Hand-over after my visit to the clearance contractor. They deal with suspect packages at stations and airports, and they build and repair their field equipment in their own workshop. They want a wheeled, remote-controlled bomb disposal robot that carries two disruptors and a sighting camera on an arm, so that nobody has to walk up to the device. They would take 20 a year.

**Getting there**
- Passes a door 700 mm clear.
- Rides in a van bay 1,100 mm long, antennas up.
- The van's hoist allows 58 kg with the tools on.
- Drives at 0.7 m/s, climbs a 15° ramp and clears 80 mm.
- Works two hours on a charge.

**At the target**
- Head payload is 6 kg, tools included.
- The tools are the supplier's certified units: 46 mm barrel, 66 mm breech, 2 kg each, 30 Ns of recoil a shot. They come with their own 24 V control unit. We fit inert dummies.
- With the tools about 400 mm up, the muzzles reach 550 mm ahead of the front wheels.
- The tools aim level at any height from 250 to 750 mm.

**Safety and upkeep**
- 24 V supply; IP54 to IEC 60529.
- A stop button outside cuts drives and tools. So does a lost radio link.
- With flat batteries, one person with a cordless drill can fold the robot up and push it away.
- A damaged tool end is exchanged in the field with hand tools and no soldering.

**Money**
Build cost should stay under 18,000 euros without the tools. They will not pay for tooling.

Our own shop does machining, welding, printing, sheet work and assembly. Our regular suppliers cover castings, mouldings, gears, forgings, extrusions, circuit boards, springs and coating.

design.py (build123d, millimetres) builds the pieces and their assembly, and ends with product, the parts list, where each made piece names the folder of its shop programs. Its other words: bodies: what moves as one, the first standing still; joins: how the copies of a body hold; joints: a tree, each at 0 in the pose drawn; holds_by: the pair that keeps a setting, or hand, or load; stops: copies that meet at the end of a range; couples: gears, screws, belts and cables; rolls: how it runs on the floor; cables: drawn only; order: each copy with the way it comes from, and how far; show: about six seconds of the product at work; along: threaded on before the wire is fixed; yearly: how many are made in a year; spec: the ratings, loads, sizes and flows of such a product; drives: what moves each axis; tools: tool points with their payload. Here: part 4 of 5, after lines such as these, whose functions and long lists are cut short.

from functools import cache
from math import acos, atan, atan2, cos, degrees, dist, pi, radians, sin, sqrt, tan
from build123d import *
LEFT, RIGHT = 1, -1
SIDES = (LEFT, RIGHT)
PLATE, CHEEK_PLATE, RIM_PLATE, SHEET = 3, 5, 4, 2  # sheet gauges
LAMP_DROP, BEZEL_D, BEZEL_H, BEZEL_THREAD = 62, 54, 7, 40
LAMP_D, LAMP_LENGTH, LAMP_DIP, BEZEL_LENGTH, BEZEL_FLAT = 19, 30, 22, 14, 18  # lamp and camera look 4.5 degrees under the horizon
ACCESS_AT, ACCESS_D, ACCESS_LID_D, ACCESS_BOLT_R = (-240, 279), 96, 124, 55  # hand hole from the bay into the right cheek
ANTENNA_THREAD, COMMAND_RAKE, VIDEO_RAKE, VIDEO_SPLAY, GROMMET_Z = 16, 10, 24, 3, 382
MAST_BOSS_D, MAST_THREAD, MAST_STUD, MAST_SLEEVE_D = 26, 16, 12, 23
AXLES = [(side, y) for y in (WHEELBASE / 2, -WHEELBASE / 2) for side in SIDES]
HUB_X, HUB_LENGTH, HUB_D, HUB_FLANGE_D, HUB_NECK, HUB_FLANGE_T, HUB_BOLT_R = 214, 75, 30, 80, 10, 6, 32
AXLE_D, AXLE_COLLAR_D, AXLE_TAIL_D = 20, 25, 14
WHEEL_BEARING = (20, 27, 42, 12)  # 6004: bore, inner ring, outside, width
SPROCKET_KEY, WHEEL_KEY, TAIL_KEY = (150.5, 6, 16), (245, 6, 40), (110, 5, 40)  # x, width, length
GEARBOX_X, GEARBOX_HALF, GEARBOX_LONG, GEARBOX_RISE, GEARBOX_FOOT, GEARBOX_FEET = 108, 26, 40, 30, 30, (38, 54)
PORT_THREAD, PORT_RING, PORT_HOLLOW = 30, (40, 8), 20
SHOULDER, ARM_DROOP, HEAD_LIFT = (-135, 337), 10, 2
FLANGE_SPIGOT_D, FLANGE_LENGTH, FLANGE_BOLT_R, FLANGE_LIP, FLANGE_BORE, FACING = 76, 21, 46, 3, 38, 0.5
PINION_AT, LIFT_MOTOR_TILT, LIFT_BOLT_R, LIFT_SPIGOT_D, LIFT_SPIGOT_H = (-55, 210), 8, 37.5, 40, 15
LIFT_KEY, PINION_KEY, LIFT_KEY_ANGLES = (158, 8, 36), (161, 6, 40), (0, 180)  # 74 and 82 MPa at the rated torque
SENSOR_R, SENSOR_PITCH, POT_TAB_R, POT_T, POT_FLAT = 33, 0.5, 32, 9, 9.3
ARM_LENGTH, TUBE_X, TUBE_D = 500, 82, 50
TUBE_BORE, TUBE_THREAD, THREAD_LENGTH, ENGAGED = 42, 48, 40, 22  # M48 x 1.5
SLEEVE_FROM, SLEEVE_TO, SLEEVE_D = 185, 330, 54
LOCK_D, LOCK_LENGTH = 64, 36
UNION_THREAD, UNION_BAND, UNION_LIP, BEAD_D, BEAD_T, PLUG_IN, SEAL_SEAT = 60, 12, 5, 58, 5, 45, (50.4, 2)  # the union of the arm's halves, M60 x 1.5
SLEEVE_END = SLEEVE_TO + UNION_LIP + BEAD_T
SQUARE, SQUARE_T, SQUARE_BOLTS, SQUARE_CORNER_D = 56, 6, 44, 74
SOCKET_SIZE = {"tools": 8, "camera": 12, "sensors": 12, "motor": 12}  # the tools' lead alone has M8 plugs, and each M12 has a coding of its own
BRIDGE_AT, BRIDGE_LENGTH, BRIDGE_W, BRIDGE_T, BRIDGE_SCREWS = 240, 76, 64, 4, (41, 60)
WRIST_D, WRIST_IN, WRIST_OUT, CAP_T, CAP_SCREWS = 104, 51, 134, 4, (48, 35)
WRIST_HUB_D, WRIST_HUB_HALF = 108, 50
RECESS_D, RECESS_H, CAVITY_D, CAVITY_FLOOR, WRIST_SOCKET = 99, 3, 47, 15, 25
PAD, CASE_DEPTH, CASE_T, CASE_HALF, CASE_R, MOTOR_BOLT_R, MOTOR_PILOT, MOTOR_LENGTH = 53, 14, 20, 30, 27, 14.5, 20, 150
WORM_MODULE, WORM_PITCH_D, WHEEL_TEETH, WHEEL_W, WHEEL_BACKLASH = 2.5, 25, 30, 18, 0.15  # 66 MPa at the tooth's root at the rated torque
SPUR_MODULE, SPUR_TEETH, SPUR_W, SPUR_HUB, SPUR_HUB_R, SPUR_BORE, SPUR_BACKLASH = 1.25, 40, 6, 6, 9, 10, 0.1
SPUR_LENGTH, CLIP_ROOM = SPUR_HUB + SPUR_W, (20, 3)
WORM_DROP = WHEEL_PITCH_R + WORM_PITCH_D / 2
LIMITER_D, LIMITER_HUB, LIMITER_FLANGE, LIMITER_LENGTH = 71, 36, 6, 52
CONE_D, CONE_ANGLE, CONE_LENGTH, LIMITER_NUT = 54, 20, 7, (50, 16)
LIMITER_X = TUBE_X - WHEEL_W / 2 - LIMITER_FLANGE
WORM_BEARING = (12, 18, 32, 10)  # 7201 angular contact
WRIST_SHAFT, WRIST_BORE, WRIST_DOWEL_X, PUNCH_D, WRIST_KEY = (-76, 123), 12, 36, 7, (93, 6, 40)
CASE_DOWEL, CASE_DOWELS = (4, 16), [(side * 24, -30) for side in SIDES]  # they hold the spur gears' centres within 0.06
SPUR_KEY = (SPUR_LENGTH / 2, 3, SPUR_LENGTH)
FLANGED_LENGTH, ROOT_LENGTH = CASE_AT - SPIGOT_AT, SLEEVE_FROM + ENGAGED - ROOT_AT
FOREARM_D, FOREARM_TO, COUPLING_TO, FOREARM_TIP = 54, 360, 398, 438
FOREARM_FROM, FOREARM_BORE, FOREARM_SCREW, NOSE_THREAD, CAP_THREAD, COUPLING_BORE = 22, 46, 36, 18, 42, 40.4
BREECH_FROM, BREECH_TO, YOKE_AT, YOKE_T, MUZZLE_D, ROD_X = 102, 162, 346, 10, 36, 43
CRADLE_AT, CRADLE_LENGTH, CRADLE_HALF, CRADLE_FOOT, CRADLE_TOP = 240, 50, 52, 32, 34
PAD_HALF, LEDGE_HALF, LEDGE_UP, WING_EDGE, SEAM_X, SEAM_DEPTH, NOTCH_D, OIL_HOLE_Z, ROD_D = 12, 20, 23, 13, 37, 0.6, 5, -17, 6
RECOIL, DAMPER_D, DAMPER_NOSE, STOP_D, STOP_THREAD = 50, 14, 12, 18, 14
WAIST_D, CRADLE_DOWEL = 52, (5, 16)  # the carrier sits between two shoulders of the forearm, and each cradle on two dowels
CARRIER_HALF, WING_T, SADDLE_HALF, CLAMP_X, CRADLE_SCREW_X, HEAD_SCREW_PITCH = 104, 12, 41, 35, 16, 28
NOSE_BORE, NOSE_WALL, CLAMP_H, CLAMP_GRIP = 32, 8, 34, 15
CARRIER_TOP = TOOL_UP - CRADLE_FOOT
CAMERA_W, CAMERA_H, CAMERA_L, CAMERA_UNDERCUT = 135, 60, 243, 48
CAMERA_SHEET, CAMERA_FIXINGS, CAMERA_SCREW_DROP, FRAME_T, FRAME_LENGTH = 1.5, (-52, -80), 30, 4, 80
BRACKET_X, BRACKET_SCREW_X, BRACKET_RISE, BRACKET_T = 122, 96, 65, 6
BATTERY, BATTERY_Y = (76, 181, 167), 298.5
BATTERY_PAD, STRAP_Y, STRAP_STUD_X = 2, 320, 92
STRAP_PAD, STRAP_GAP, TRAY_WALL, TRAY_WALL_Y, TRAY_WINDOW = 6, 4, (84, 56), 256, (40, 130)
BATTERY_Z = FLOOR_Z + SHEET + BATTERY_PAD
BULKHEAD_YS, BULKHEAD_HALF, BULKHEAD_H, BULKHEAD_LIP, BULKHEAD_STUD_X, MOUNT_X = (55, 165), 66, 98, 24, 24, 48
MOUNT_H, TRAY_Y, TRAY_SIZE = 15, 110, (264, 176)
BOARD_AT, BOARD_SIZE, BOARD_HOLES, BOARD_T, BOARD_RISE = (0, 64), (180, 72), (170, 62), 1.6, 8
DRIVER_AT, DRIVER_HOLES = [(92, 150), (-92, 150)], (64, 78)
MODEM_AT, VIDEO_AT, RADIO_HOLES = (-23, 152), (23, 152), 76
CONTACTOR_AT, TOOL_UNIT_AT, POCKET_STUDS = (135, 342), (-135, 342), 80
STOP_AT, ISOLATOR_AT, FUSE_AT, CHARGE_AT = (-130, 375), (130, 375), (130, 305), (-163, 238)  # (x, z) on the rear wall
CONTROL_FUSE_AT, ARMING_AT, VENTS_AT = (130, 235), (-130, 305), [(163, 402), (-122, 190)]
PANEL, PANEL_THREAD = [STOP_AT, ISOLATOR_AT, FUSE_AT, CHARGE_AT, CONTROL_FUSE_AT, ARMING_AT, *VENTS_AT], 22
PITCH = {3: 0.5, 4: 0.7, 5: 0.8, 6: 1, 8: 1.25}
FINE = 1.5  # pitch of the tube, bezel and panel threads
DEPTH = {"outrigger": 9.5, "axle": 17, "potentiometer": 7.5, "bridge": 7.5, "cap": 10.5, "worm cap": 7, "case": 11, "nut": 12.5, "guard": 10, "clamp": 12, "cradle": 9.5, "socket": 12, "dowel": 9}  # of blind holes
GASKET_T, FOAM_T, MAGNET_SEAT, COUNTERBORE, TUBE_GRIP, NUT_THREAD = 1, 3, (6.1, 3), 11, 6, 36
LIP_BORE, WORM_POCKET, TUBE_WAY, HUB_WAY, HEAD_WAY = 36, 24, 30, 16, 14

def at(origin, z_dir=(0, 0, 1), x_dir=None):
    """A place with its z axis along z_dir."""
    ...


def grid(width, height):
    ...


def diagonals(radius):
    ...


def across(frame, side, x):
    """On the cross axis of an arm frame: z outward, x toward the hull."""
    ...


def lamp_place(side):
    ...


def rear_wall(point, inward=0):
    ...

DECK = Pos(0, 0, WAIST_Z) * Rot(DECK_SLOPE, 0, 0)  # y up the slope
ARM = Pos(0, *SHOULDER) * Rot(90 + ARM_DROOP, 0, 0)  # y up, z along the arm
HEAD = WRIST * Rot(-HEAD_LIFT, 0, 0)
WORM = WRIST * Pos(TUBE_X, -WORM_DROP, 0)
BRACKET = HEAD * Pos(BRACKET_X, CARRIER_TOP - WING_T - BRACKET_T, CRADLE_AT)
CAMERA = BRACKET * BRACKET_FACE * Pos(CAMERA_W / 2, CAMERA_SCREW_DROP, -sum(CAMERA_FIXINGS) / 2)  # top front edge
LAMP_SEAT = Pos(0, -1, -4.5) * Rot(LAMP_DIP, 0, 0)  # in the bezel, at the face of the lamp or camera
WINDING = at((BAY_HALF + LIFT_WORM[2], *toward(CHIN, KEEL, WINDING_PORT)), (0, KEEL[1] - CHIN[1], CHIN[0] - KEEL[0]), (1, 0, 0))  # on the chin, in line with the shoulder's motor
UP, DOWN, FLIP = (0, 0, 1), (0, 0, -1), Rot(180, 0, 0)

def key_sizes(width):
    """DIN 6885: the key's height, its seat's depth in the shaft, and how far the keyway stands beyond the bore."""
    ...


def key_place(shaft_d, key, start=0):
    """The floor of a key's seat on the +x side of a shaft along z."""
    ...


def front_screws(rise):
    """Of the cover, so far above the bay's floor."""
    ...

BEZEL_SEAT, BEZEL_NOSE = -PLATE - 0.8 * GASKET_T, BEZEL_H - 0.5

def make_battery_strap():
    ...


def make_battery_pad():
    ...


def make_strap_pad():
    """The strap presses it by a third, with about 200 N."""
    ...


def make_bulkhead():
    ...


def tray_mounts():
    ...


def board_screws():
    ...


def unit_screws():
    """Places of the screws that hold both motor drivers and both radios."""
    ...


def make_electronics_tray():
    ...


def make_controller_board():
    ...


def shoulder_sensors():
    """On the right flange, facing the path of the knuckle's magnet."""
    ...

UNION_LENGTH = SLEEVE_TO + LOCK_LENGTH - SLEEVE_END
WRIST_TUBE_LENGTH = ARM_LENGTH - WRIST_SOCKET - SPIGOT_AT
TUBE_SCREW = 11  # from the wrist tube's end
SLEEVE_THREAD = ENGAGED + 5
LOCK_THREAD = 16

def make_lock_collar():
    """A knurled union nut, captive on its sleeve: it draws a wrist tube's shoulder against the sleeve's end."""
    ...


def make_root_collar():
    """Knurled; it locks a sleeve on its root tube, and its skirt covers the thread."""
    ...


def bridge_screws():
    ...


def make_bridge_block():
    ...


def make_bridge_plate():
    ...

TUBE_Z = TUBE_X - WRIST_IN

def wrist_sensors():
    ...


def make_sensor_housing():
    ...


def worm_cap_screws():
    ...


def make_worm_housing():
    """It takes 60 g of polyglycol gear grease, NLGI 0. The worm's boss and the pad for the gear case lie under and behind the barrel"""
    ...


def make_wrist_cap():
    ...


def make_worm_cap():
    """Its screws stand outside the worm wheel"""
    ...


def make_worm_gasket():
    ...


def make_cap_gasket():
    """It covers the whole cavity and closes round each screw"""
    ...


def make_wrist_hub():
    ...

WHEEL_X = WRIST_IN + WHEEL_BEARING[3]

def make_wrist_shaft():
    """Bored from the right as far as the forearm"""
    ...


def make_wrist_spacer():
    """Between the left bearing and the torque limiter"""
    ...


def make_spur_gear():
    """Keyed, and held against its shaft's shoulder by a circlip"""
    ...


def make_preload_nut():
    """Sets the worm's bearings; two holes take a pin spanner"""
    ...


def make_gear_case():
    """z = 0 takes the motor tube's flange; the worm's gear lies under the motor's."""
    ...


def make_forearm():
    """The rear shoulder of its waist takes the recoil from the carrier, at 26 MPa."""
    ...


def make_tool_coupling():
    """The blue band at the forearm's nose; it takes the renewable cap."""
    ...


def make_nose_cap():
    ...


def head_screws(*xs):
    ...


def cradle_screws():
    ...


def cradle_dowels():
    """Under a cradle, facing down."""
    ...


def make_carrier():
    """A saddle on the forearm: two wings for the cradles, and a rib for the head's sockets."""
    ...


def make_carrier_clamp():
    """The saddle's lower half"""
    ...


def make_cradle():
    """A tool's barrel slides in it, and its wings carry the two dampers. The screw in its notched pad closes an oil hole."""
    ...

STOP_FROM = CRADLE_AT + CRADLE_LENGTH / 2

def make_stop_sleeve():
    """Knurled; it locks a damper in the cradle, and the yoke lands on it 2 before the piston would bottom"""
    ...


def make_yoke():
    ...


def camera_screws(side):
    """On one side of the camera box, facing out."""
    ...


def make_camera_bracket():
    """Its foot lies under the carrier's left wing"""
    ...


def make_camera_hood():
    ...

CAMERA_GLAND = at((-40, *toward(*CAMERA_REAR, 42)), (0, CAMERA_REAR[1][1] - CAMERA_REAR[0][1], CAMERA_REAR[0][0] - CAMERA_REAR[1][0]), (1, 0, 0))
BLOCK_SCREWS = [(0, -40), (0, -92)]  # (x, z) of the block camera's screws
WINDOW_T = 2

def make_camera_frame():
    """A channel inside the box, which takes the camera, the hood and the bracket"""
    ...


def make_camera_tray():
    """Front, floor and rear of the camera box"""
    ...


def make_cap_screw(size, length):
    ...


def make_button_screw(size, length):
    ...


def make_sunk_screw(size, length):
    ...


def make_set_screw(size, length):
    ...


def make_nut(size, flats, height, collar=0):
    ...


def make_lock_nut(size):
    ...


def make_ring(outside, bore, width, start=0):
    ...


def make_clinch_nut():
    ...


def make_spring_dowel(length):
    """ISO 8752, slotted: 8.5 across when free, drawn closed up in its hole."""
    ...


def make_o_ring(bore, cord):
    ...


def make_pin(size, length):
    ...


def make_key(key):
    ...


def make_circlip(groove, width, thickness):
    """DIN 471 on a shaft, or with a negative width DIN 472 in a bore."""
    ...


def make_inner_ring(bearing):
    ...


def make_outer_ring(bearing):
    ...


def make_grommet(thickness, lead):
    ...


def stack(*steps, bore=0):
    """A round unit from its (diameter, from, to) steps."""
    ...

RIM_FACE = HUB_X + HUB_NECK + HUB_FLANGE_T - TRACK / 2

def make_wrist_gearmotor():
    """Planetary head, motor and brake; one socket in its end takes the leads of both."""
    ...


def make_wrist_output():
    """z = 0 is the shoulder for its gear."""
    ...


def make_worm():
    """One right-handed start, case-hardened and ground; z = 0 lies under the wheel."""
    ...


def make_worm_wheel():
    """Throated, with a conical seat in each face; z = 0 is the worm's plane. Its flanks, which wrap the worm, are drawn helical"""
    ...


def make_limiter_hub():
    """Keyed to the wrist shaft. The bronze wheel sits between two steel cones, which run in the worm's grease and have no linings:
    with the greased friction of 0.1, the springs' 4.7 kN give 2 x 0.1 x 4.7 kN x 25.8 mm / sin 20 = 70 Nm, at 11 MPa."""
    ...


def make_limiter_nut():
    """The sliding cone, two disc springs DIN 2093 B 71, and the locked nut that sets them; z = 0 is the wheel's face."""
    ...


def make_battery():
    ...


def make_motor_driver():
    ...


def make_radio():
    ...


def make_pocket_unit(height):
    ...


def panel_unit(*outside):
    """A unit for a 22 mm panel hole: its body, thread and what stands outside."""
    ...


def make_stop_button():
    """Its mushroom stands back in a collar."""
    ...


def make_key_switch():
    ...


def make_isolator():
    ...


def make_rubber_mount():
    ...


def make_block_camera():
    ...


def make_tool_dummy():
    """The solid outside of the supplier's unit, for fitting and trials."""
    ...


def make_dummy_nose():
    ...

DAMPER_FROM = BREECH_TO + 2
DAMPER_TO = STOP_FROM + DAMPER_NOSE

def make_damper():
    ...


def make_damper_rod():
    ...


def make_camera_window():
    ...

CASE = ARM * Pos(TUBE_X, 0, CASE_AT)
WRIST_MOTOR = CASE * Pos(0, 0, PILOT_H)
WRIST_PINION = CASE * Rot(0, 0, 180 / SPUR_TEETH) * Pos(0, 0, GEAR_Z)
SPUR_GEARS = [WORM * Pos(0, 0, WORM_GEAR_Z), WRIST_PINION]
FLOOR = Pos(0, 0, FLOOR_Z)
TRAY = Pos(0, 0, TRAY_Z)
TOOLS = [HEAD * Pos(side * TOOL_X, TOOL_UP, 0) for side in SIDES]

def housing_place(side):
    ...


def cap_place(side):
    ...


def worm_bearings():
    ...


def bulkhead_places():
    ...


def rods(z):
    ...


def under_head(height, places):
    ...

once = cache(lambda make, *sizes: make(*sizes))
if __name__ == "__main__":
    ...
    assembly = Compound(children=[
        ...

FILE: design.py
        *[ARM * Pos(side * TUBE_X, 0, SLEEVE_END - SEAL_SEAT[1] / 2) * once(make_o_ring, TUBE_THREAD, 1.5) for side in SIDES],  # Sleeve seal
        *[ARM * Pos(side * TUBE_X, 0, SLEEVE_TO) * once(make_lock_collar) for side in SIDES],  # Lock collar
        *[ARM * Pos(side * TUBE_X, 0, SLEEVE_FROM) * FLIP * once(make_root_collar) for side in SIDES],  # Root collar
        *[ARM * Pos(side * TUBE_X, 0, BRIDGE_AT) * once(make_bridge_block) for side in SIDES],  # Bridge block
        *[ARM * at((side * TUBE_X, -SLEEVE_D / 2 - 4.97, BRIDGE_AT + way * BRIDGE_SCREWS[1] / 2), (0, -1, 0)) * once(make_set_screw, 5, 5) for side in SIDES for way in (-1, 1)],  # Bridge set screw
        ARM * at((0, BRIDGE_W / 2, BRIDGE_AT), (0, 1, 0), (1, 0, 0)) * make_bridge_plate(),  # Bridge plate-1
        *[ARM * at((x, BRIDGE_W / 2 + BRIDGE_T, BRIDGE_AT + z), (0, 1, 0)) * once(make_sunk_screw, 4, 10) for x, z in bridge_screws()],  # Bridge screw

        housing_place(LEFT) * make_worm_housing(),  # Worm housing-1
        housing_place(RIGHT) * make_sensor_housing(),  # Sensor housing-1
        housing_place(RIGHT) * Pos(WRIST_SOCKET + TUBE_SCREW, 0, TUBE_Z + TUBE_D / 2 + TUBE_GRIP) * once(make_cap_screw, 4, 10),  # Tube screw-1
        cap_place(RIGHT) * make_wrist_cap(),  # Wrist cap-1
        cap_place(RIGHT) * Pos(0, 0, -RECESS_H) * make_cap_gasket(),  # Cap gasket-1
        *[cap_place(RIGHT) * Pos(x, y, CAP_T) * once(make_sunk_screw, 4, 16) for x, y in grid(*CAP_SCREWS)],  # Cap screw
        cap_place(LEFT) * make_worm_cap(),  # Worm cap-1
        cap_place(LEFT) * Pos(0, 0, -RECESS_H) * make_worm_gasket(),  # Worm gasket-1
        *[cap_place(LEFT) * Pos(x, y, CAP_T) * once(make_sunk_screw, 3, 12) for x, y in worm_cap_screws()],  # Worm cap screw
        *[housing_place(side) * once(make_outer_ring, WHEEL_BEARING) for side in SIDES],  # Wrist bearing outer
        *[housing_place(side) * once(make_inner_ring, WHEEL_BEARING) for side in SIDES],  # Wrist bearing inner
        across(HEAD, LEFT, 0) * make_wrist_hub(),  # Wrist hub-1
        across(HEAD, LEFT, 0) * make_wrist_shaft(),  # Wrist shaft-1
        HEAD * Pos(WRIST_DOWEL_X, 0, WRIST_HUB_D / 2 - 0.2) * FLIP * make_spring_dowel(70),  # Wrist dowel-1
        across(HEAD, LEFT, 0) * key_place(AXLE_D, WRIST_KEY) * make_key(WRIST_KEY),  # Wrist key-1
        across(HEAD, LEFT, TUBE_X) * make_worm_wheel(),  # Worm wheel-1
        across(HEAD, LEFT, WHEEL_X) * make_wrist_spacer(),  # Wrist spacer-1
        across(HEAD, LEFT, LIMITER_X) * make_limiter_hub(),  # Limiter hub-1
        across(HEAD, LEFT, TUBE_X + WHEEL_W / 2) * make_limiter_nut(),  # Limiter nut-1
        *[across(HEAD, side, x) * Rot(0, 0, 180) * once(make_circlip, 19, 2.6, 1.2) for side, x in ((LEFT, LIMITER_X + LIMITER_LENGTH), (RIGHT, WHEEL_X))],  # Wrist circlip
        WORM * make_worm(),  # Worm-1
        *[place * once(make_outer_ring, WORM_BEARING) for place in worm_bearings()],  # Worm bearing outer
        *[place * once(make_inner_ring, WORM_BEARING) for place in worm_bearings()],  # Worm bearing inner
        WORM * Pos(0, 0, 1 - PAD) * make_preload_nut(),  # Preload nut-1
        *[place * once(make_spur_gear) for place in SPUR_GEARS],  # Spur gear
        *[place * key_place(SPUR_BORE, SPUR_KEY) * once(make_key, SPUR_KEY) for place in SPUR_GEARS],  # Gear key
        *[place * Pos(0, 0, z) * Rot(0, 0, 180) * once(make_circlip, 9.6, 1.8, 1) for place, z in zip(SPUR_GEARS, (-1, SPUR_LENGTH))],  # Gear circlip
        CASE * make_gear_case(),  # Gear case-1
        *[CASE * Pos(x, y, CASE_T + DEPTH["dowel"] - CASE_DOWEL[1]) * once(make_pin, *CASE_DOWEL) for x, y in CASE_DOWELS],  # Case dowel
        WRIST_MOTOR * make_wrist_gearmotor(),  # Wrist gearmotor-1
        WRIST_PINION * make_wrist_output(),  # Wrist output-1
        *[CASE * Pos(x, y, CASE_T - CASE_DEPTH) * once(make_sunk_screw, 3, 8) for x, y in diagonals(MOTOR_BOLT_R)],  # Motor screw
        *[CASE * Pos(x, y, -SQUARE_T) * FLIP * once(make_cap_screw, 5, 35) for x, y in grid(SQUARE_BOLTS, SQUARE_BOLTS)],  # Case screw

        HEAD * Pos(0, 0, FOREARM_FROM) * make_forearm(),  # Forearm-1
        HEAD * at((0, -FOREARM_D / 2 - TUBE_GRIP, FOREARM_SCREW), (0, -1, 0)) * once(make_cap_screw, 4, 10),  # Tube screw-2
        HEAD * Pos(0, 0, FOREARM_TO) * make_tool_coupling(),  # Tool coupling-1
        HEAD * Pos(0, 0, COUPLING_TO) * make_nose_cap(),  # Nose cap-1
        HEAD * at((0, FOREARM_BORE / 2 - 2, CRADLE_AT), (0, 1, 0)) * make_ring(HEAD_WAY - 0.1, HEAD_WAY - 3, 14),  # Cable bush-1
        HEAD * Pos(0, 0, CRADLE_AT) * make_carrier(),  # Carrier-1
        HEAD * Pos(0, 0, CRADLE_AT) * make_carrier_clamp(),  # Carrier clamp-1
        *[place * once(make_cap_screw, 5, 25) for place in under_head(-CLAMP_GRIP, head_screws(-CLAMP_X, CLAMP_X))],  # Clamp screw
        *[tool * Pos(0, 0, CRADLE_AT) * once(make_cradle) for tool in TOOLS],  # Cradle
        *[tool * Pos(0, 0, CRADLE_AT) * place * Pos(0, 0, -DEPTH["dowel"]) * once(make_pin, *CRADLE_DOWEL) for tool in TOOLS for place in cradle_dowels()],  # Cradle dowel
        *[place * once(make_cap_screw, 5, 20) for place in under_head(CARRIER_TOP - WING_T, cradle_screws())],  # Cradle screw
        *[tool * at((0, CRADLE_TOP, CRADLE_AT + OIL_HOLE_Z), (0, 1, 0)) * once(make_button_screw, 4, 6) for tool in TOOLS],  # Oil screw
        *[tool * once(make_tool_dummy) for tool in TOOLS],  # Tool dummy
        *[tool * Pos(0, 0, YOKE_AT) * once(make_yoke) for tool in TOOLS],  # Yoke
        *[tool * at((0, MUZZLE_D / 2 + 10, YOKE_AT + YOKE_T / 2), (0, 1, 0)) * once(make_set_screw, 4, 10) for tool in TOOLS],  # Yoke screw
        *[tool * Pos(0, 0, YOKE_AT + YOKE_T) * once(make_dummy_nose) for tool in TOOLS],  # Dummy nose
        *[place * once(make_damper) for place in rods(0)],  # Damper
        *[place * once(make_damper_rod) for place in rods(0)],  # Damper rod
        *[place * once(make_lock_nut, 6) for place in rods(YOKE_AT + YOKE_T)],  # Damper nut
        *[place * once(make_stop_sleeve) for place in rods(STOP_FROM)],  # Stop sleeve
        BRACKET * make_camera_bracket(),  # Camera bracket-1
        *[place * once(make_cap_screw, 5, 16) for place in under_head(CARRIER_TOP - WING_T - BRACKET_T, head_screws(BRACKET_SCREW_X))],  # Bracket screw
        CAMERA * make_camera_hood(),  # Camera hood-1
        CAMERA * make_camera_tray(),  # Camera tray-1
        CAMERA * make_camera_frame(),  # Camera frame-1
        CAMERA * Pos(0, -(CAMERA_H + CAMERA_SHEET) / 2, -WINDOW_T - 1) * make_camera_window(),  # Camera window-1
        CAMERA * Pos(0, CAMERA_SHEET + FRAME_T - CAMERA_H, 0) * make_block_camera(),  # Block camera-1
        *[CAMERA * at((x, -CAMERA_H, z), (0, -1, 0)) * once(make_button_screw, 4, 12) for x, z in BLOCK_SCREWS],  # Camera screw
        *[CAMERA * place * once(make_button_screw, 4, 6) for place in camera_screws(LEFT)],  # Hood screw
        *[CAMERA * place * Pos(0, 0, BRACKET_T) * once(make_sunk_screw, 4, 12) for place in camera_screws(RIGHT)],  # Frame screw
        CAMERA * CAMERA_GLAND * make_grommet(CAMERA_SHEET, 8),  # Camera grommet-1

        FLOOR * Pos(0, BATTERY_Y, SHEET) * make_battery_pad(),  # Battery pad-1
        *[Pos(side * (BATTERY[0] + 0.4) / 2, BATTERY_Y, BATTERY_Z) * Rot(0, 0, 90 + 90 * side) * once(make_battery) for side in SIDES],  # Battery
        Pos(0, STRAP_Y, BATTERY_Z + BATTERY[2] + STRAP_GAP - STRAP_PAD) * make_strap_pad(),  # Strap pad-1
        FLOOR * Pos(0, STRAP_Y, SHEET) * make_battery_strap(),  # Battery strap-1
        *[place * once(make_bulkhead) for place in bulkhead_places()],  # Bulkhead
        *[FLOOR * Pos(x, y, BULKHEAD_H - SHEET) * FLIP * once(make_clinch_nut) for x, y in tray_mounts()],  # Mount nut
        *[FLOOR * Pos(x, y, BULKHEAD_H) * once(make_rubber_mount) for x, y in tray_mounts()],  # Rubber mount
        TRAY * Pos(0, TRAY_Y) * make_electronics_tray(),  # Electronics tray-1
        *[TRAY * Pos(x, y) * once(make_button_screw, 4, 6) for x, y in tray_mounts()],  # Tray screw
        *[TRAY * Pos(x, y, -SHEET) * FLIP * once(make_clinch_nut) for x, y in unit_screws()],  # Unit nut
        *[TRAY * Pos(x, y, 3) * once(make_button_screw, 4, 8) for x, y in unit_screws()],  # Unit screw
        *[TRAY * Pos(x, y, -SHEET) * once(make_ring, 4.2, 3, BOARD_RISE + SHEET) for x, y in board_screws()],  # Board standoff
        TRAY * Pos(*BOARD_AT, BOARD_RISE) * make_controller_board(),  # Controller board-1
        *[TRAY * Pos(x, y, BOARD_RISE + BOARD_T) * once(make_button_screw, 3, 6) for x, y in board_screws()],  # Board screw
        *[TRAY * Pos(*place) * once(make_motor_driver) for place in DRIVER_AT],  # Motor driver
        TRAY * Pos(*MODEM_AT) * make_radio(),  # Radio modem-1
        TRAY * Pos(*VIDEO_AT) * make_radio(),  # Video transmitter-1
        FLOOR * Pos(*CONTACTOR_AT) * make_pocket_unit(58),  # Contactor-1
        FLOOR * Pos(*TOOL_UNIT_AT) * make_pocket_unit(70),  # Tool control unit-1
        rear_wall(STOP_AT, -GASKET_T) * make_stop_button(),  # Stop button-1

        rear_wall(ISOLATOR_AT, -GASKET_T) * make_isolator(),  # Isolator-1
        rear_wall(FUSE_AT, -GASKET_T) * panel_unit((28, 0, 4), (24, 4, 16)),  # Fuse holder-1
        rear_wall(CHARGE_AT, -GASKET_T) * panel_unit((28, 0, 4), (24, 4, 34)),  # Charging socket-1
        rear_wall(CONTROL_FUSE_AT, -GASKET_T) * panel_unit((28, 0, 4), (24, 4, 16)),  # Control fuse holder-1
        rear_wall(ARMING_AT, -GASKET_T) * make_key_switch(),  # Arming switch-1
        *[rear_wall(p, -GASKET_T) * once(stack, (PANEL_THREAD, -14, 0), (28, 0, 4), (24, 4, 10)) for p in VENTS_AT],  # Battery vent
        *[rear_wall(p) * once(make_ring, 28, PANEL_THREAD, GASKET_T) for p in PANEL],  # Panel seal
        *[rear_wall(p, PLATE) * FLIP * once(make_nut, PANEL_THREAD, 27, 5) for p in PANEL],  # Panel nut
    ])


# Product data

HULL_PAINT, BLACK, BLUE, BARE = "#d5dad6 paint", "#15171b anodised aluminium", "#1878c8 anodised aluminium", "aluminium"
SHEET_ALLOY, BAR_ALLOY, SHAFT_STEEL = "aluminium 5052-H32", "aluminium 6061-T6", "steel C45"


def thread(male, size, pitch, start, end):
    ends = [p if isinstance(p, tuple) else (0, 0, p) for p in (start, end)]
    return {"male": male, "d": size, "pitch": pitch, "from": ends[0], "to": ends[1]}


def tapped(size, places, depth, way=1):
    return [thread(False, size, PITCH[size], (x, y, z), (x, y, z + way * depth)) for x, y, z in places]


def made(material, finish, *names):
    return {name: {"folder": name.lower().replace(" ", "_"), "material": material, "finish": finish} for name in names}


def unit(name, finish, grams, *threads, **more):
    return {"bought": name, "finish": finish, "grams": grams, **({"threads": list(threads)} if threads else {}), **more}


def clip(name, grams):
    return unit(name, "blackened steel", grams, material="spring steel", flexible=True)


def rubber(name, grams, grade="rubber NBR"):
    return unit(name, "black rubber", grams, material=grade)


def connector(lead, kind, grams):
    size = SOCKET_SIZE[lead]
    return unit(f"sealed M{size} push-pull socket with its plug, {kind}", "blackened steel", grams, thread(True, size, 1, 0, -10))


STANDARD = {
    "STANDOFF M3x10": ["Board standoff"], "MAGNET 6x3": ["Magnet"], "CLINCH M4": ["Mount nut", "Unit nut"], "STUD M5x16": ["Floor stud"], "STUD M6x25": ["Earth stud"],
    "ISO7040 M5": ["Floor nut"], "ISO7040 M6": ["Damper nut", "Bush nut"], "ISO7040 M8": ["Rest nut"], "DIN315 M6": ["Earth nut"], "ISO4035 M6": ["Jack nut"], "ISO7089 M6": ["Gearmotor washer"],
    "ISO4762 M3x8": ["Potentiometer screw"], "ISO4762 M4x10": ["Tube screw"], "ISO4762 M4x14": ["Outrigger screw"], "ISO4762 M5x12": ["Root screw"], "ISO4762 M5x16": ["Bracket screw"],
    "ISO4762 M5x20": ["Cradle screw"], "ISO4762 M5x25": ["Clamp screw"], "ISO4762 M5x35": ["Case screw"], "ISO4762 M6x16": ["Gearmotor screw"], "ISO4762 M6x20": ["Rim screw"],
    "ISO4762 M8x16": ["Housing bolt"], "ISO4017 M6x30": ["Jack screw"], "ISO7380 M4x12": ["Clip screw", "Camera screw"],
    "ISO7380 M3x6": ["Board screw"], "ISO7380 M4x6": ["Tray screw", "Hood screw", "Oil screw"], "ISO7380 M4x8": ["Unit screw", "Access screw"], "ISO7380 M4x10": ["Deck screw", "Cover screw"],
    "ISO7380 M6x16": ["Gearbox screw"], "ISO7380 M6x30": ["Bush screw"], "ORING 48x1.5": ["Sleeve seal"],
    "ISO2338 4x16": ["Case dowel"], "ISO2338 5x16": ["Cradle dowel"], "ISO2338 8x80": ["Shoulder dowel"],
    "ISO10642 M3x8": ["Motor screw"], "ISO10642 M3x12": ["Worm cap screw"], "ISO10642 M4x10": ["Bridge screw"], "ISO10642 M4x12": ["Frame screw"], "ISO10642 M4x16": ["Cap screw"],
    "ISO10642 M5x14": ["Flange screw"], "ISO10642 M8x20": ["Hub screw"], "ISO4026 M4x10": ["Yoke screw"], "ISO4026 M5x5": ["Bridge set screw"],
    "BEARING 6004": ["Axle bearing outer", "Axle bearing inner", "Wrist bearing outer", "Wrist bearing inner"],  # the sealed kind, 6004-2RS
}
WHEEL = "pneumatic wheel 280 x 90, block tread, 2 bar"
TRACTION = "worm gear motor 24 V 200 W 50:1, hollow shaft 14, with spring brake 24 V 0.4 A, encoder and freewheel lever"
LIFT = "gear motor 24 V 60 W, planetary 25:1 and worm 40:1, 75 Nm, 150 Nm peak, with spring brake 24 V 0.3 A and hand-winding socket"
TILT = "planetary gear motor 24 V 40 W 120:1, 36 mm, keyed shaft 10, with spring brake 24 V 0.2 A"
LIMITER = "double-cone torque limiter for running in gear grease, keyed bore 20, set greased to 70 Nm"
DAMPER = "long-stroke hydraulic safety damper M14x1.5, stroke 52, 120 J a stroke, with return spring"
POT = "hollow-shaft potentiometer 5k, bore 20 with flat"
DUMMY = "inert disruptor dummy 46 mm"
COMMAND, VIDEO = "command antenna 450 MHz, M16 base", "video antenna, M16 swivel base"
PANEL_SCREW = thread(True, PANEL_THREAD, FINE, 0, -14)
ANTENNA_SCREW = thread(True, ANTENNA_THREAD, 1, 0, -16)

pieces = {
    **made(SHEET_ALLOY, HULL_PAINT, "Floor pan", "Left wall", "Right wall", "Cheek strap", "Cheek wall", "Hatch wall", "Bay floor", "Deck frame", "Left rim", "Right rim", "Deck cover",
           "Chain cover", "Access cover", "Rear guard", "Jack lug", "Axle plate", "Camera hood", "Camera tray"),
    **made(SHEET_ALLOY, BARE, "Battery tray", "Battery strap", "Bulkhead", "Electronics tray", "Cover stiffener", "Rest beam", "Torque arm", "Socket disc", "Camera frame"),
    **made(SHEET_ALLOY, BLACK, "Camera bracket"),
    **made(SHEET_ALLOY, "#3d4753 paint", "Bridge plate"),
    **made(BAR_ALLOY, HULL_PAINT, "Mast boss", "Port ring", "Left outrigger", "Right outrigger"),
    **made(BAR_ALLOY, BARE, "Axle housing", "Drive hub"),
    **made(BAR_ALLOY, BLUE, "Sleeve", "Tool coupling"),
    **made(BAR_ALLOY, BLACK, "Bezel", "Drive flange", "Sensor flange", "Knuckle", "Drum tube", "Root tube", "Root stub", "Root flange", "Flanged tube", "Wrist tube", "Bridge block",
           "Worm housing", "Sensor housing", "Wrist cap", "Worm cap", "Wrist hub", "Gear case", "Forearm", "Carrier", "Carrier clamp", "Cradle", "Yoke", "Lock collar", "Root collar",
           "Bezel nut", "Stop sleeve"),
    **made(SHAFT_STEEL, "zinc steel", "Rear axle", "Front axle", "Shoulder shaft", "Wrist shaft", "Bearing spacer", "Sprocket spacer", "Drum spacer", "Wrist spacer", "Preload nut"),
    **made(BAR_ALLOY, "#d9d0ac paint", "Hub washer"),
    **made(SHAFT_STEEL, "steel", "Spur gear"),
    **made("acetal (POM)", "black plastic", "Port cap", "Nose cap"),
    **made("PA12", "black plastic", "Mast clip"),
    **made("foam", "black foam", "Deck seal", "Battery pad", "Strap pad"),
    **made("rubber EPDM", "black rubber", "Chain gasket", "Access gasket", "Cap gasket", "Worm gasket"),
    **made("FR4", "green plastic", "Controller board"),
    **{name: {"bought": size} for size, names in STANDARD.items() for name in names},
    **{name: unit("blind self-clinching nut M4", "stainless steel", 1, thread(False, 4, PITCH[4], -0.9, 7.5), material="stainless steel 303") for name in ("Deck nut", "Clip nut", "Cover nut")},
    "Wrist dowel": unit("slotted spring pin ISO 8752 8x70", "blackened steel", 17, material="spring steel"),
    "Thumb screw": unit("knurled thumb screw DIN 464 M3x8", "zinc steel", 4, thread(True, 3, PITCH[3], 0, -8)),
    "Torque bush": rubber("rubber bush 30 x 16 for a 16 mm hole, bore 10, 60 Shore A", 8, "rubber NR"),
    "Bush sleeve": unit("spacer sleeve 10 x 6.4 x 15", "zinc steel", 5), "Bush washer": unit("large washer 6.4 x 30 x 2", "zinc steel", 11),
    "Winding plug": unit("screw plug DIN 908 M30x1.5", BARE, 35, thread(True, PORT_THREAD, FINE, 0, -16), material=BAR_ALLOY),
    "Wear strip": unit("self-adhesive polyurethane wear tape 20 x 1, 340 long", "black plastic", 8, material="TPU"),
    "Worm": unit("case-hardened and ground worm shaft, module 2.5, one start, of a matched set for 50 mm centres", "steel", 205, material="case-hardening steel 16MnCr5"),
    "Worm wheel": unit("throated worm wheel CuSn12, module 2.5, 30 teeth, with cone seats for its limiter, of the same set", "bronze", 375, material="phosphor bronze"),
    "Limiter hub": unit(LIMITER, "blackened steel", 395, thread(True, LIMITER_HUB, FINE, LIMITER_FLANGE + WHEEL_W, LIMITER_LENGTH)),
    "Limiter nut": unit(LIMITER, "blackened steel", 235, thread(False, LIMITER_HUB, FINE, 0, LIMITER_NUT[1])),
    "Bezel seal": rubber("sealing washer 40x48x1", 1, "rubber EPDM"), "Port seal": rubber("sealing washer 30x40x1", 1, "rubber EPDM"), "Panel seal": rubber("sealing washer 22x28x1", 0.3, "rubber EPDM"),
    "Tyre": unit(WHEEL, "black rubber", 700, material="rubber NR"),
    "Rim": unit(WHEEL, "#c0281e plastic", 220, *tapped(6, [(x, y, RIM_FACE) for x, y in diagonals(HUB_BOLT_R)], 16), material="PP"),
    "Shoulder bearing outer": unit("ball bearing 6006-2RS 30x55x13", "steel", 80), "Shoulder bearing inner": unit("ball bearing 6006-2RS 30x55x13", "steel", 38),
    "Worm bearing outer": unit("angular contact ball bearing 7201 12x32x10", "steel", 26), "Worm bearing inner": unit("angular contact ball bearing 7201 12x32x10", "steel", 10),
    "Axle seal": rubber("lip seal 25x42x7 NBR", 10), "Shoulder seal": rubber("V-ring seal VA-40, NBR", 5),
    "Wall grommet": rubber("cable grommet for a 10 mm hole, 3 mm wall", 1, "rubber EPDM"), "Camera grommet": rubber("cable grommet for a 10 mm hole, 1.5 mm wall", 1, "rubber EPDM"),
    "Cable bush": unit("nylon cable bush 14 x 11 x 14", "white plastic", 1, material="PA6"),
    "Housing circlip": clip("circlip DIN 472 42", 5), "Axle circlip": clip("circlip DIN 471 20", 1), "Pinion circlip": clip("circlip DIN 471 20", 1),
    "Wrist circlip": clip("circlip DIN 471 20", 1), "Shoulder circlip": clip("circlip DIN 471 30", 3), "Flange circlip": clip("circlip DIN 472 55", 8),
    "Motor circlip": clip("circlip DIN 471 14", 0.6), "Gear circlip": clip("circlip DIN 471 10", 0.3),
    **{name: unit(f"parallel key DIN 6885 A {key[1]}x{key_sizes(key[1])[0]}x{key[2]}", "steel", round(key[1] ** 2 * key[2] * 0.007), material=SHAFT_STEEL)
       for name, key in (("Sprocket key", SPROCKET_KEY), ("Wheel key", WHEEL_KEY), ("Motor key", TAIL_KEY), ("Pinion key", PINION_KEY), ("Shoulder key", LIFT_KEY), ("Wrist key", WRIST_KEY), ("Gear key", SPUR_KEY))},
    "Drive sprocket": unit("sprocket 06B-1, 19 teeth, keyed bore 20", "steel", 220), "Drive chain": unit("roller chain 06B-1, 122 links", "blackened steel", 470),
    "Shoulder sprocket": unit("sprocket 08B-1, 24 teeth, bore 30 with two keyways", "steel", 790), "Shoulder pinion": unit("sprocket 08B-1, 12 teeth, keyed bore 20", "steel", 270),
    "Shoulder chain": unit("roller chain 08B-1, 42 links", "blackened steel", 370),
    "Traction gearmotor": unit(TRACTION, "dark grey paint", 2900, *tapped(6, [(x, y, -GEARBOX_FOOT) for x, y in grid(*GEARBOX_FEET)], 12)), "Traction output": unit(TRACTION, "steel", 150),
    "Shoulder gearmotor": unit(LIFT, "dark grey paint", 2600, *tapped(6, [(x, y, 0) for x, y in diagonals(LIFT_BOLT_R)], 12, -1)), "Shoulder output": unit(LIFT, "steel", 340),
    "Wrist gearmotor": unit(TILT, "dark grey paint", 600, *tapped(3, [(x, y, 0) for x, y in diagonals(MOTOR_BOLT_R)], 6, -1),
                            thread(False, SOCKET_SIZE["motor"], 1, -MOTOR_LENGTH, DEPTH["socket"] - MOTOR_LENGTH)),
    "Wrist output": unit(TILT, "steel", 30),
    "Potentiometer": unit(POT, "blue plastic", 14), "Potentiometer rotor": unit(POT, "black plastic", 4),
    "Limit switch": unit("unipolar Hall limit switch M5x0.5, 5 V, trips at 5 mT", "steel", 4, thread(True, 5, SENSOR_PITCH, 0, 25)),
    "Battery": unit("sealed lead-acid battery 12 V 17 Ah", "dark grey plastic", 5300),
    "Motor driver": unit("two-channel motor driver 24 V 2 x 25 A, current-limited, serial input", "#a02828 paint", 130),
    "Radio modem": unit("radio modem 12 V 3 W", BARE, 90), "Video transmitter": unit("video transmitter 12 V 4 W", BARE, 90),
    "Contactor": unit("contactor 24 V 80 A, coil 0.25 A", "black plastic", 300), "Tool control unit": unit("tool supplier's control unit 24 V 3 W, sealed, with RS-485 command input", "#c8a018 paint", 300),
    "Stop button": unit("latching stop button 22 mm with guard collar, break contact 24 V 3 A", "red plastic", 60, PANEL_SCREW), "Isolator": unit("key isolator switch 24 V 50 A", "red plastic", 70, PANEL_SCREW),
    "Fuse holder": unit("panel fuse holder with 40 A fuse", "black plastic", 35, PANEL_SCREW), "Charging socket": unit("charging socket 24 V 5 A with fuse and cap", "black plastic", 40, PANEL_SCREW),
    "Control fuse holder": unit("panel fuse holder with 4 A fuse", "black plastic", 30, PANEL_SCREW), "Battery vent": unit("splash-proof sintered vent plug M22x1.5", "black plastic", 10, PANEL_SCREW),
    "Arming switch": unit("key switch 22 mm, 24 V 2 A, key free only when off", "black plastic", 50, PANEL_SCREW),
    "Panel nut": unit("lock nut M22x1.5", "steel", 8, thread(False, PANEL_THREAD, FINE, 0, 5)),
    "Lens": unit("toughened glass disc 32 x 3", "clear", 6, material="glass"), "Headlamp": unit("LED spot lamp 24 V 3 W, 19 mm", "chrome", 20),
    "Driving camera": unit("bullet camera 12 V 1 W, 19 mm", "black plastic", 25), "Block camera": unit("sealed zoom camera 12 V 3 W", "black plastic", 230,
                                                                                                  *[thread(False, 4, PITCH[4], (x, 0, z), (x, 8, z)) for x, z in BLOCK_SCREWS]),
    "Camera window": unit("tinted toughened glass 131 x 56 x 2", "#33362a glass", 37, material="glass"),
    "Arm rest": unit("conical rubber buffer 38 x 40 with M8 stud", "black rubber", 44, thread(True, 8, PITCH[8], 0, -14)),
    "Rubber mount": unit("rubber-metal mount 15 x 15, M4", "black rubber", 7, thread(True, 4, PITCH[4], 0, -8), thread(False, 4, PITCH[4], MOUNT_H, MOUNT_H - 6)),
    "Command antenna base": unit(COMMAND, "black plastic", 70, ANTENNA_SCREW), "Command whip": unit(COMMAND, "stainless steel", 50),
    "Video antenna base": unit(VIDEO, "black plastic", 50, ANTENNA_SCREW), "Video whip": unit(VIDEO, "blackened steel", 50),
    "Cable mast": unit("spring-necked cable mast with control socket, M16 swivel stud", "blackened steel", 240, thread(True, MAST_THREAD, FINE, 0, -MAST_STUD)),
    "Tool dummy": unit(DUMMY, "#15171b paint", 1800, thread(True, MUZZLE_D, FINE, YOKE_AT + YOKE_T, YOKE_AT + 24)), "Dummy nose": unit("nose of the inert dummy", "#15171b paint", 200, thread(False, MUZZLE_D, FINE, 0, 16)),
    "Damper": unit(DAMPER, "blackened steel", 80, thread(True, DAMPER_D, FINE, DAMPER_FROM, DAMPER_TO)),
    "Damper rod": unit(DAMPER, "chrome", 25, thread(True, ROD_D, PITCH[ROD_D], YOKE_AT + 4, YOKE_AT + YOKE_T + 9)),
    # No plug fits another lead's socket
    "Tool plug": connector("tools", "4 poles, 4 A", 10), "Head plug": connector("camera", "A-coded, 8 poles", 22),
    "Arm plug": connector("sensors", "B-coded, 5 poles", 22), "Motor plug": connector("motor", "T-coded, 4 poles, 12 A", 22),
}
for name, planned in {
    "Root tube": [thread(True, TUBE_THREAD, FINE, SLEEVE_FROM + ENGAGED - THREAD_LENGTH, SLEEVE_FROM + ENGAGED)],
    "Root flange": [thread(True, TUBE_THREAD, FINE, ROOT_LENGTH - THREAD_LENGTH, ROOT_LENGTH)],
    **{name: [thread(True, UNION_THREAD, FINE, end - PLUG_IN - UNION_LENGTH, end - PLUG_IN - UNION_LENGTH + UNION_BAND)]
       for name, end in (("Flanged tube", FLANGED_LENGTH), ("Wrist tube", WRIST_TUBE_LENGTH))},
    "Sleeve": [thread(False, TUBE_THREAD, FINE, 0, SLEEVE_THREAD)],
    "Root collar": [thread(False, TUBE_THREAD, FINE, 0, LOCK_THREAD)],
    "Lock collar": [thread(False, UNION_THREAD, FINE, LOCK_LENGTH - LOCK_THREAD, LOCK_LENGTH)],
    "Port ring": [thread(False, PORT_THREAD, FINE, 0, PORT_RING[1])],
    "Port cap": [thread(True, PORT_THREAD, FINE, -PLATE - PORT_RING[1], -2.3)],
    "Forearm": [thread(False, TUBE_THREAD, FINE, FOREARM_TO - FOREARM_FROM - NOSE_THREAD, FOREARM_TO - FOREARM_FROM)],
    "Tool coupling": [thread(True, TUBE_THREAD, FINE, -15, -3), thread(False, CAP_THREAD, FINE, COUPLING_TO - FOREARM_TO - NOSE_THREAD, COUPLING_TO - FOREARM_TO)],
    "Nose cap": [thread(True, CAP_THREAD, FINE, -15, -3)],
    "Bezel": [thread(True, BEZEL_THREAD, FINE, BEZEL_SEAT + 1.5 * FINE, BEZEL_NOSE)],
    "Bezel nut": [thread(False, BEZEL_THREAD, FINE, 0, BEZEL_H)],
    "Sensor flange": [thread(False, 5, SENSOR_PITCH, (x, y, 0), (x, y, FLANGE_LENGTH)) for x, y in shoulder_sensors()],
    "Sensor housing": [thread(False, 5, SENSOR_PITCH, (x, y, 0), (x, y, CAVITY_FLOOR)) for x, y in wrist_sensors()],
    "Preload nut": [thread(True, NUT_THREAD, FINE, 0, 9)],
    "Worm housing": [thread(False, NUT_THREAD, FINE, (PAD, -WORM_DROP, TUBE_Z), (PAD - DEPTH["nut"], -WORM_DROP, TUBE_Z))],
}.items():
    pieces[name]["threads"] = planned
for name in ("Bridge screw", "Cap screw", "Worm cap screw", "Hub screw", "Oil screw", "Earth stud", "Earth nut"):
    pieces[name]["finish"] = "zinc steel"


def copies(name, count, first=1):
    return [f"{name}-{k}" for k in range(first, first + count)]


def ones(*names):
    return [f"{name}-1" for name in names]


def numbered(k, *names):
    return [f"{name}-{k}" for name in names]


def pairs(names, other, how):
    return [[name, other, how] for name in names]


def matched(name, other, count, how):
    return [[f"{name}-{k}", f"{other}-{k}", how] for k in range(1, count + 1)]


def wheel_body(k):
    shaft = numbered(k, "Rear axle", "Motor key", "Motor circlip", "Traction output") if k < 3 else [f"Front axle-{k - 2}"]
    return (shaft + numbered(k, "Bearing spacer", "Sprocket key", "Drive sprocket", "Axle circlip", "Wheel key", "Drive hub", "Rim", "Tyre", "Hub washer", "Hub screw")
            + copies("Axle bearing inner", 2, 2 * k - 1) + copies("Rim screw", 4, 4 * k - 3))


WHEELS = ["left rear wheel", "right rear wheel", "left front wheel", "right front wheel"]
TOOL_BODIES = ["left tool", "right tool"]
AXLE_NAMES = copies("Rear axle", 2) + copies("Front axle", 2)
bodies = {
    "hull": [],
    **{name: wheel_body(k) for k, name in enumerate(WHEELS, 1)},
    "shoulder pinion": ones("Shoulder output", "Pinion key", "Shoulder pinion", "Pinion circlip"),
    "arm": (ones("Shoulder shaft", "Drum spacer", "Sprocket spacer", "Shoulder sprocket", "Shoulder circlip", "Potentiometer rotor", "Magnet", "Drum tube", "Root tube", "Root stub", "Root flange",
                 "Flanged tube", "Wrist tube", "Bridge plate", "Worm housing", "Sensor housing", "Tube screw", "Preload nut", "Gear case", "Wrist gearmotor", "Wrist cap", "Cap gasket", "Worm cap",
                 "Worm gasket", "Potentiometer screw", "Socket disc", "Arm plug", "Motor plug")
            + [c for name in ("Shoulder bearing inner", "Shoulder key", "Shoulder seal", "Knuckle", "Shoulder dowel", "Sleeve", "Sleeve seal", "Lock collar", "Root collar", "Bridge block",
                              "Wrist bearing outer", "Worm bearing outer", "Case dowel") for c in copies(name, 2)]
            + [c for name in ("Root screw", "Bridge set screw", "Motor screw", "Case screw", "Cap screw") for c in copies(name, 4)]
            + copies("Bridge screw", 8) + copies("Worm cap screw", 6) + numbered(2, "Head plug", "Tool plug", "Potentiometer") + copies("Limit switch", 2, 3)),
    "worm": ones("Worm", "Spur gear", "Gear key", "Gear circlip") + copies("Worm bearing inner", 2),
    "wrist pinion": ones("Wrist output") + numbered(2, "Spur gear", "Gear key", "Gear circlip"),
    "head": (ones("Wrist hub", "Wrist shaft", "Wrist dowel", "Wrist key", "Wrist spacer", "Limiter hub", "Limiter nut", "Worm wheel", "Forearm", "Tool coupling", "Nose cap", "Cable bush", "Carrier",
                  "Carrier clamp", "Camera bracket", "Camera hood", "Camera tray", "Camera frame", "Camera window", "Block camera", "Camera grommet", "Head plug", "Tool plug")
             + numbered(2, "Potentiometer rotor", "Magnet", "Tube screw")
             + [c for name in ("Wrist bearing inner", "Wrist circlip", "Cradle", "Oil screw", "Bracket screw", "Camera screw", "Hood screw", "Frame screw") for c in copies(name, 2)]
             + [c for name in ("Clamp screw", "Cradle dowel", "Damper", "Stop sleeve") for c in copies(name, 4)] + copies("Cradle screw", 8)),
    **{name: numbered(k, "Tool dummy", "Yoke", "Yoke screw", "Dummy nose") + copies("Damper rod", 2, 2 * k - 1) + copies("Damper nut", 2, 2 * k - 1) for k, name in enumerate(TOOL_BODIES, 1)},
}

joins = [
    # TIG welds of the hull, closed all round where they face the weather; under the cover's rear skirt the seam is bevelled and dressed flush, but drawn square
    *pairs(ones("Floor pan", "Cheek strap", "Deck frame", "Left rim", "Port ring"), "Left wall-1", "weld"),
    *pairs(ones("Floor pan", "Deck frame", "Right rim") + numbered(2, "Cheek strap", "Port ring"), "Right wall-1", "weld"),
    *pairs(ones("Cheek strap", "Bay floor", "Floor pan", "Deck frame", "Left rim", "Jack lug"), "Cheek wall-1", "weld"),
    *pairs(ones("Bay floor", "Deck frame", "Right rim") + ["Cheek strap-2"], "Hatch wall-1", "weld"),
    *pairs(ones("Floor pan", "Bay floor", "Left rim", "Right rim"), "Deck frame-1", "weld"), ["Cheek strap-1", "Left rim-1", "weld"], ["Cheek strap-2", "Right rim-1", "weld"],
    *pairs(["Bay floor-1", "Port ring-3"] + copies("Cheek strap", 2) + copies("Rear guard", 2), "Floor pan-1", "weld"), ["Mast boss-1", "Right rim-1", "weld"],
    # Self-clinching fasteners; those of the hull are pressed into its bare sheets before welding, and masked for the coat. The studs are stainless, and can be pressed out and renewed
    *pairs(copies("Floor stud", 10) + copies("Clip nut", 2), "Floor pan-1", "press"), ["Earth stud-1", "Right wall-1", "press"],
    *pairs(copies("Deck nut", 2), "Bay floor-1", "press"), *pairs(copies("Cover nut", 7), "Left wall-1", "press"),
    *pairs(copies("Mount nut", 2), "Bulkhead-1", "press"), *pairs(copies("Mount nut", 2, 3), "Bulkhead-2", "press"),
    *pairs(copies("Unit nut", 12) + copies("Board standoff", 5), "Electronics tray-1", "press"),
    # Bearings, seals and dowels
    *[[f"Axle bearing outer-{k}", f"Axle housing-{(k + 1) // 2}", "press"] for k in range(1, 9)], *matched("Axle seal", "Axle housing", 4, "press"),
    ["Shoulder bearing outer-1", "Drive flange-1", "press"], ["Shoulder bearing outer-2", "Sensor flange-1", "press"], *matched("Shoulder seal", "Knuckle", 2, "press"),
    ["Wrist bearing outer-1", "Worm housing-1", "press"], ["Wrist bearing outer-2", "Sensor housing-1", "press"],
    *matched("Shoulder dowel", "Knuckle", 2, "press"), ["Wrist dowel-1", "Wrist hub-1", "press"],
    *pairs(copies("Case dowel", 2), "Worm housing-1", "press"), *[[f"Cradle dowel-{k}", f"Cradle-{(k + 1) // 2}", "press"] for k in range(1, 5)],
    # Circlips
    *matched("Housing circlip", "Axle housing", 4, "snap"), *[[f"Axle circlip-{k}", name, "snap"] for k, name in enumerate(AXLE_NAMES, 1)],
    ["Pinion circlip-1", "Shoulder output-1", "snap"], ["Shoulder circlip-1", "Shoulder shaft-1", "snap"], *pairs(copies("Wrist circlip", 2), "Wrist shaft-1", "snap"),
    *matched("Motor circlip", "Rear axle", 2, "snap"), ["Flange circlip-1", "Drive flange-1", "snap"], ["Flange circlip-2", "Sensor flange-1", "snap"],
    ["Gear circlip-1", "Worm-1", "snap"], ["Gear circlip-2", "Wrist output-1", "snap"], *matched("Torque bush", "Torque arm", 2, "snap"),
    # Bonded
    ["Deck seal-1", "Deck frame-1", "glue"], ["Battery pad-1", "Battery tray-1", "glue"], ["Strap pad-1", "Battery strap-1", "glue"], ["Camera window-1", "Camera tray-1", "glue"],
    *matched("Lens", "Bezel", 2, "glue"), ["Headlamp-1", "Bezel-1", "glue"], ["Driving camera-1", "Bezel-2", "glue"], ["Magnet-1", "Knuckle-2", "glue"], ["Magnet-2", "Wrist hub-1", "glue"],
    *pairs(copies("Cover stiffener", 2) + ["Rest beam-1"], "Deck cover-1", "glue"), *pairs(copies("Wear strip", 2), "Floor pan-1", "glue"), ["Cable bush-1", "Forearm-1", "glue"],
    ["Socket disc-1", "Wrist tube-1", "glue"],
    # Retaining compound fills and seals the drum's seats and the holes round its solid pins; it cures with the shaft in place
    ["Root stub-1", "Knuckle-1", "glue"], ["Root tube-1", "Knuckle-2", "glue"], *pairs(copies("Knuckle", 2), "Drum tube-1", "glue"),
    # Sealant of medium strength, which hand tools undo, on what passes through the hull; it also locks the preload nut
    *[[f"Housing bolt-{k}", f"Axle housing-{(k + 3) // 4}", "glue"] for k in range(1, 17)], *pairs(copies("Flange screw", 4), "Cheek wall-1", "glue"),
    *pairs(copies("Flange screw", 4, 5) + copies("Access screw", 6), "Hatch wall-1", "glue"),
    *pairs(copies("Limit switch", 2), "Sensor flange-1", "glue"), *pairs(copies("Limit switch", 2, 3), "Sensor housing-1", "glue"), *pairs(copies("Arm rest", 2), "Deck cover-1", "glue"),
    ["Left outrigger-1", "Left rim-1", "glue"], ["Right outrigger-1", "Right rim-1", "glue"], ["Cable mast-1", "Mast boss-1", "glue"], ["Preload nut-1", "Worm housing-1", "glue"],
    # Flange sealant closes the faces that are bolted to the hull metal to metal, and lies under the bolts' heads; at the front housings it is renewed whenever a chain is tensioned
    *[[name, seat, "glue"] for k, seat in enumerate(ones("Left wall", "Right wall") + copies("Axle plate", 2)) for name in copies("Housing bolt", 4, 4 * k + 1)],
    ["Drive flange-1", "Cheek wall-1", "glue"], ["Sensor flange-1", "Hatch wall-1", "glue"],
    *[[name, wall, "glue"] for k, wall in enumerate(ones("Left wall", "Right wall"), 1) for name in (f"Axle housing-{k}", f"Axle housing-{k + 2}", f"Axle plate-{k}")],
    # The same sealants lock the other screws in tapped holes and close the arm's threads and flanges; these are not listed
    ["Carrier clamp-1", "Forearm-1", "clamp"],
]

X, Y, Z = Vector(1, 0, 0), Vector(0, 1, 0), Vector(0, 0, 1)
ALONG, ARM_UP = ARM.z_axis.direction, ARM.y_axis.direction
AHEAD, HEAD_UP, DECK_UP = HEAD.z_axis.direction, HEAD.y_axis.direction, DECK.z_axis.direction
LAMP_OUT = lamp_place(LEFT).z_axis.direction


def hinge(name, on, place, axis, limits=None):
    return {"name": name, "type": "hinge", "on": on, "moves": {"shoulder": "arm", "wrist": "head"}.get(name, name), "at": place, "axis": axis, **({"range": limits} if limits else {})}


def put(names, *moves, **more):
    """One step of the assembly; the moves lead from the copy's place outward."""
    names = [names] if isinstance(names, str) else names
    way = {"path": moves} if len(moves) > 1 else {"from": moves[0].normalized(), "travel": moves[0].length} if moves else {}
    return {"put": names, **way, **more}


def group(name, *steps):
    return {"group": name, "steps": list(steps)}


def bearing(name, k):
    return [f"{name} outer-{k}", f"{name} inner-{k}"]


def axle_steps(k):
    out, front = X * AXLES[k - 1][0], k > 2
    return [
        group(f"axle unit {k}", put(f"Axle housing-{k}"), put(bearing("Axle bearing", 2 * k - 1), out * 60), put(f"Bearing spacer-{k}", out * 50), put(bearing("Axle bearing", 2 * k), out * 40),
              put(f"Housing circlip-{k}", out * 20), put(AXLE_NAMES[k - 1], out * 140), put(f"Axle seal-{k}", out * 95), put(f"Sprocket key-{k}", Y * 40),
              put(f"Drive sprocket-{k}", out * -90), put(f"Axle circlip-{k}", out * -70), *([] if front else [put(f"Motor key-{k}", Y * 40)])),
        put(f"@axle unit {k}", *([out * -170, Y * 150, Z * 20, Y * 210] if front else [out * -150]), Z * 400),
        *[put(f"Axle plate-{k - 2}", out * 120)] * front, put(copies("Housing bolt", 4, 4 * k - 3), out * 120)]


def traction_steps(k, side):
    return [group(f"traction drive {k}", put(numbered(k, "Traction gearmotor", "Traction output")), put(f"Torque arm-{k}", Z * -20), put(copies("Gearbox screw", 4, 4 * k - 3), Z * -30),
                  put(f"Torque bush-{k}", Y * -35), put(f"Bush sleeve-{k}", Z * -20)),
            put(f"@traction drive {k}", X * -side * 57, Z * 400), put(f"Motor circlip-{k}", X * -side * 20, Z * 400),
            put(f"Bush washer-{k}", Z * 3, X * -side * 60, Z * 400), put(f"Bush screw-{k}", Z * -40), put(f"Bush nut-{k}", Z * 11, X * -side * 60, Z * 400)]


def wheel_steps(k):
    out = X * AXLES[k - 1][0]
    return [group(f"wheel {k}", put(numbered(k, "Rim", "Tyre")), put(f"Drive hub-{k}", out * -90), put(copies("Rim screw", 4, 4 * k - 3), out * -50)),
            put(f"Wheel key-{k}", Y * 10, out * 80), put(f"@wheel {k}", out * 120), put(f"Hub washer-{k}", out * 30), put(f"Hub screw-{k}", out * 40)]


def through_hatch(place, first, side, low=0):
    """Moves that lead out of a cheek from this place: the left one by the chain's hatch, the right one by its hand hole, so far under its middle."""
    start = place.position + first
    return first, Vector(start.X, *(SHOULDER if side == LEFT else ACCESS_AT)) - start - Z * low, X * 150, Z * 250


def lamp_steps(k, side, inside):
    """A cord through the strap's hole draws the unit into place; no tool goes into the cheek."""
    return [group(f"lamp {k}", put(f"Bezel-{k}"), put(f"Lens-{k}", LAMP_OUT * 20), put(inside, (lamp_place(side) * LAMP_SEAT).z_axis.direction * -30), put(f"Bezel seal-{k}", LAMP_OUT * 20)),
            put(f"@lamp {k}", *through_hatch(lamp_place(side) * Pos(0, 0, -BEZEL_LENGTH), LAMP_OUT * -25, side)), put(f"Bezel nut-{k}", LAMP_OUT * 30)]


def tool_steps(k):
    return [group(f"tool {k}", put(f"Cradle-{k}"), put(copies("Cradle dowel", 2, 2 * k - 1), HEAD_UP * -20), *[put(numbered(n, "Damper", "Damper rod"), AHEAD * -170) for n in (2 * k - 1, 2 * k)],
                  put(copies("Stop sleeve", 2, 2 * k - 1), AHEAD * 110), put(f"Tool dummy-{k}", AHEAD * -220), put(f"Yoke-{k}", AHEAD * 40),
                  put(copies("Damper nut", 2, 2 * k - 1), AHEAD * 30), put(f"Dummy nose-{k}", AHEAD * 30), put(numbered(k, "Yoke screw", "Oil screw"), HEAD_UP * 20)),
            put(f"@tool {k}", HEAD_UP * 80), put(copies("Cradle screw", 4, 4 * k - 3), HEAD_UP * -70)]


CAMERA_X, CAMERA_UP, CAMERA_AHEAD = CAMERA.x_axis.direction, CAMERA.y_axis.direction, CAMERA.z_axis.direction
BAY_UP = front_screws(0)[0].z_axis.direction
order = [
    put("Floor pan-1"), put(copies("Floor stud", 10), Z * -30), put(copies("Clip nut", 2), Y * -20), put(copies("Rear guard", 2), Y * 30), put("Port ring-3", WINDING.z_axis.direction * -20),
    put(copies("Cheek strap", 2), Y * -40, Z * 300),
    group("left wall", put("Left wall-1"), put(copies("Cover nut", 7), X * -20), put("Port ring-1", X * -20)), put("@left wall", X * 30),
    group("right wall", put("Right wall-1"), put("Port ring-2", X * 20), put("Earth stud-1", X * 40)), put("@right wall", X * -30),
    group("cheek wall", put("Cheek wall-1"), put("Jack lug-1", X * 20)), put("@cheek wall", X * -20, Z * 330), put("Hatch wall-1", Z * 300),
    group("bay floor", put("Bay floor-1"), put(copies("Deck nut", 2), BAY_UP * -20)), put("@bay floor", Z * 300),
    put("Deck frame-1", Z * 150), put(ones("Left rim", "Right rim"), Z * 150), put("Mast boss-1", Z * 130),
    put("Earth nut-1", X * -40),  # before this step the shoulder's seats are bored in line, and the hull is powder-coated
    put("Port seal-3", WINDING.z_axis.direction * 20), put("Winding plug-1", WINDING.z_axis.direction * 30),
    *lamp_steps(1, LEFT, "Headlamp-1"), *lamp_steps(2, RIGHT, "Driving camera-1"),
    put(ones("Left outrigger", "Right outrigger"), DECK_UP * 60),
    *[put(copies("Outrigger screw", 2, first), DECK_UP * -30, X * -side * 70, Z * 120) for first, side in zip((1, 3), SIDES)],
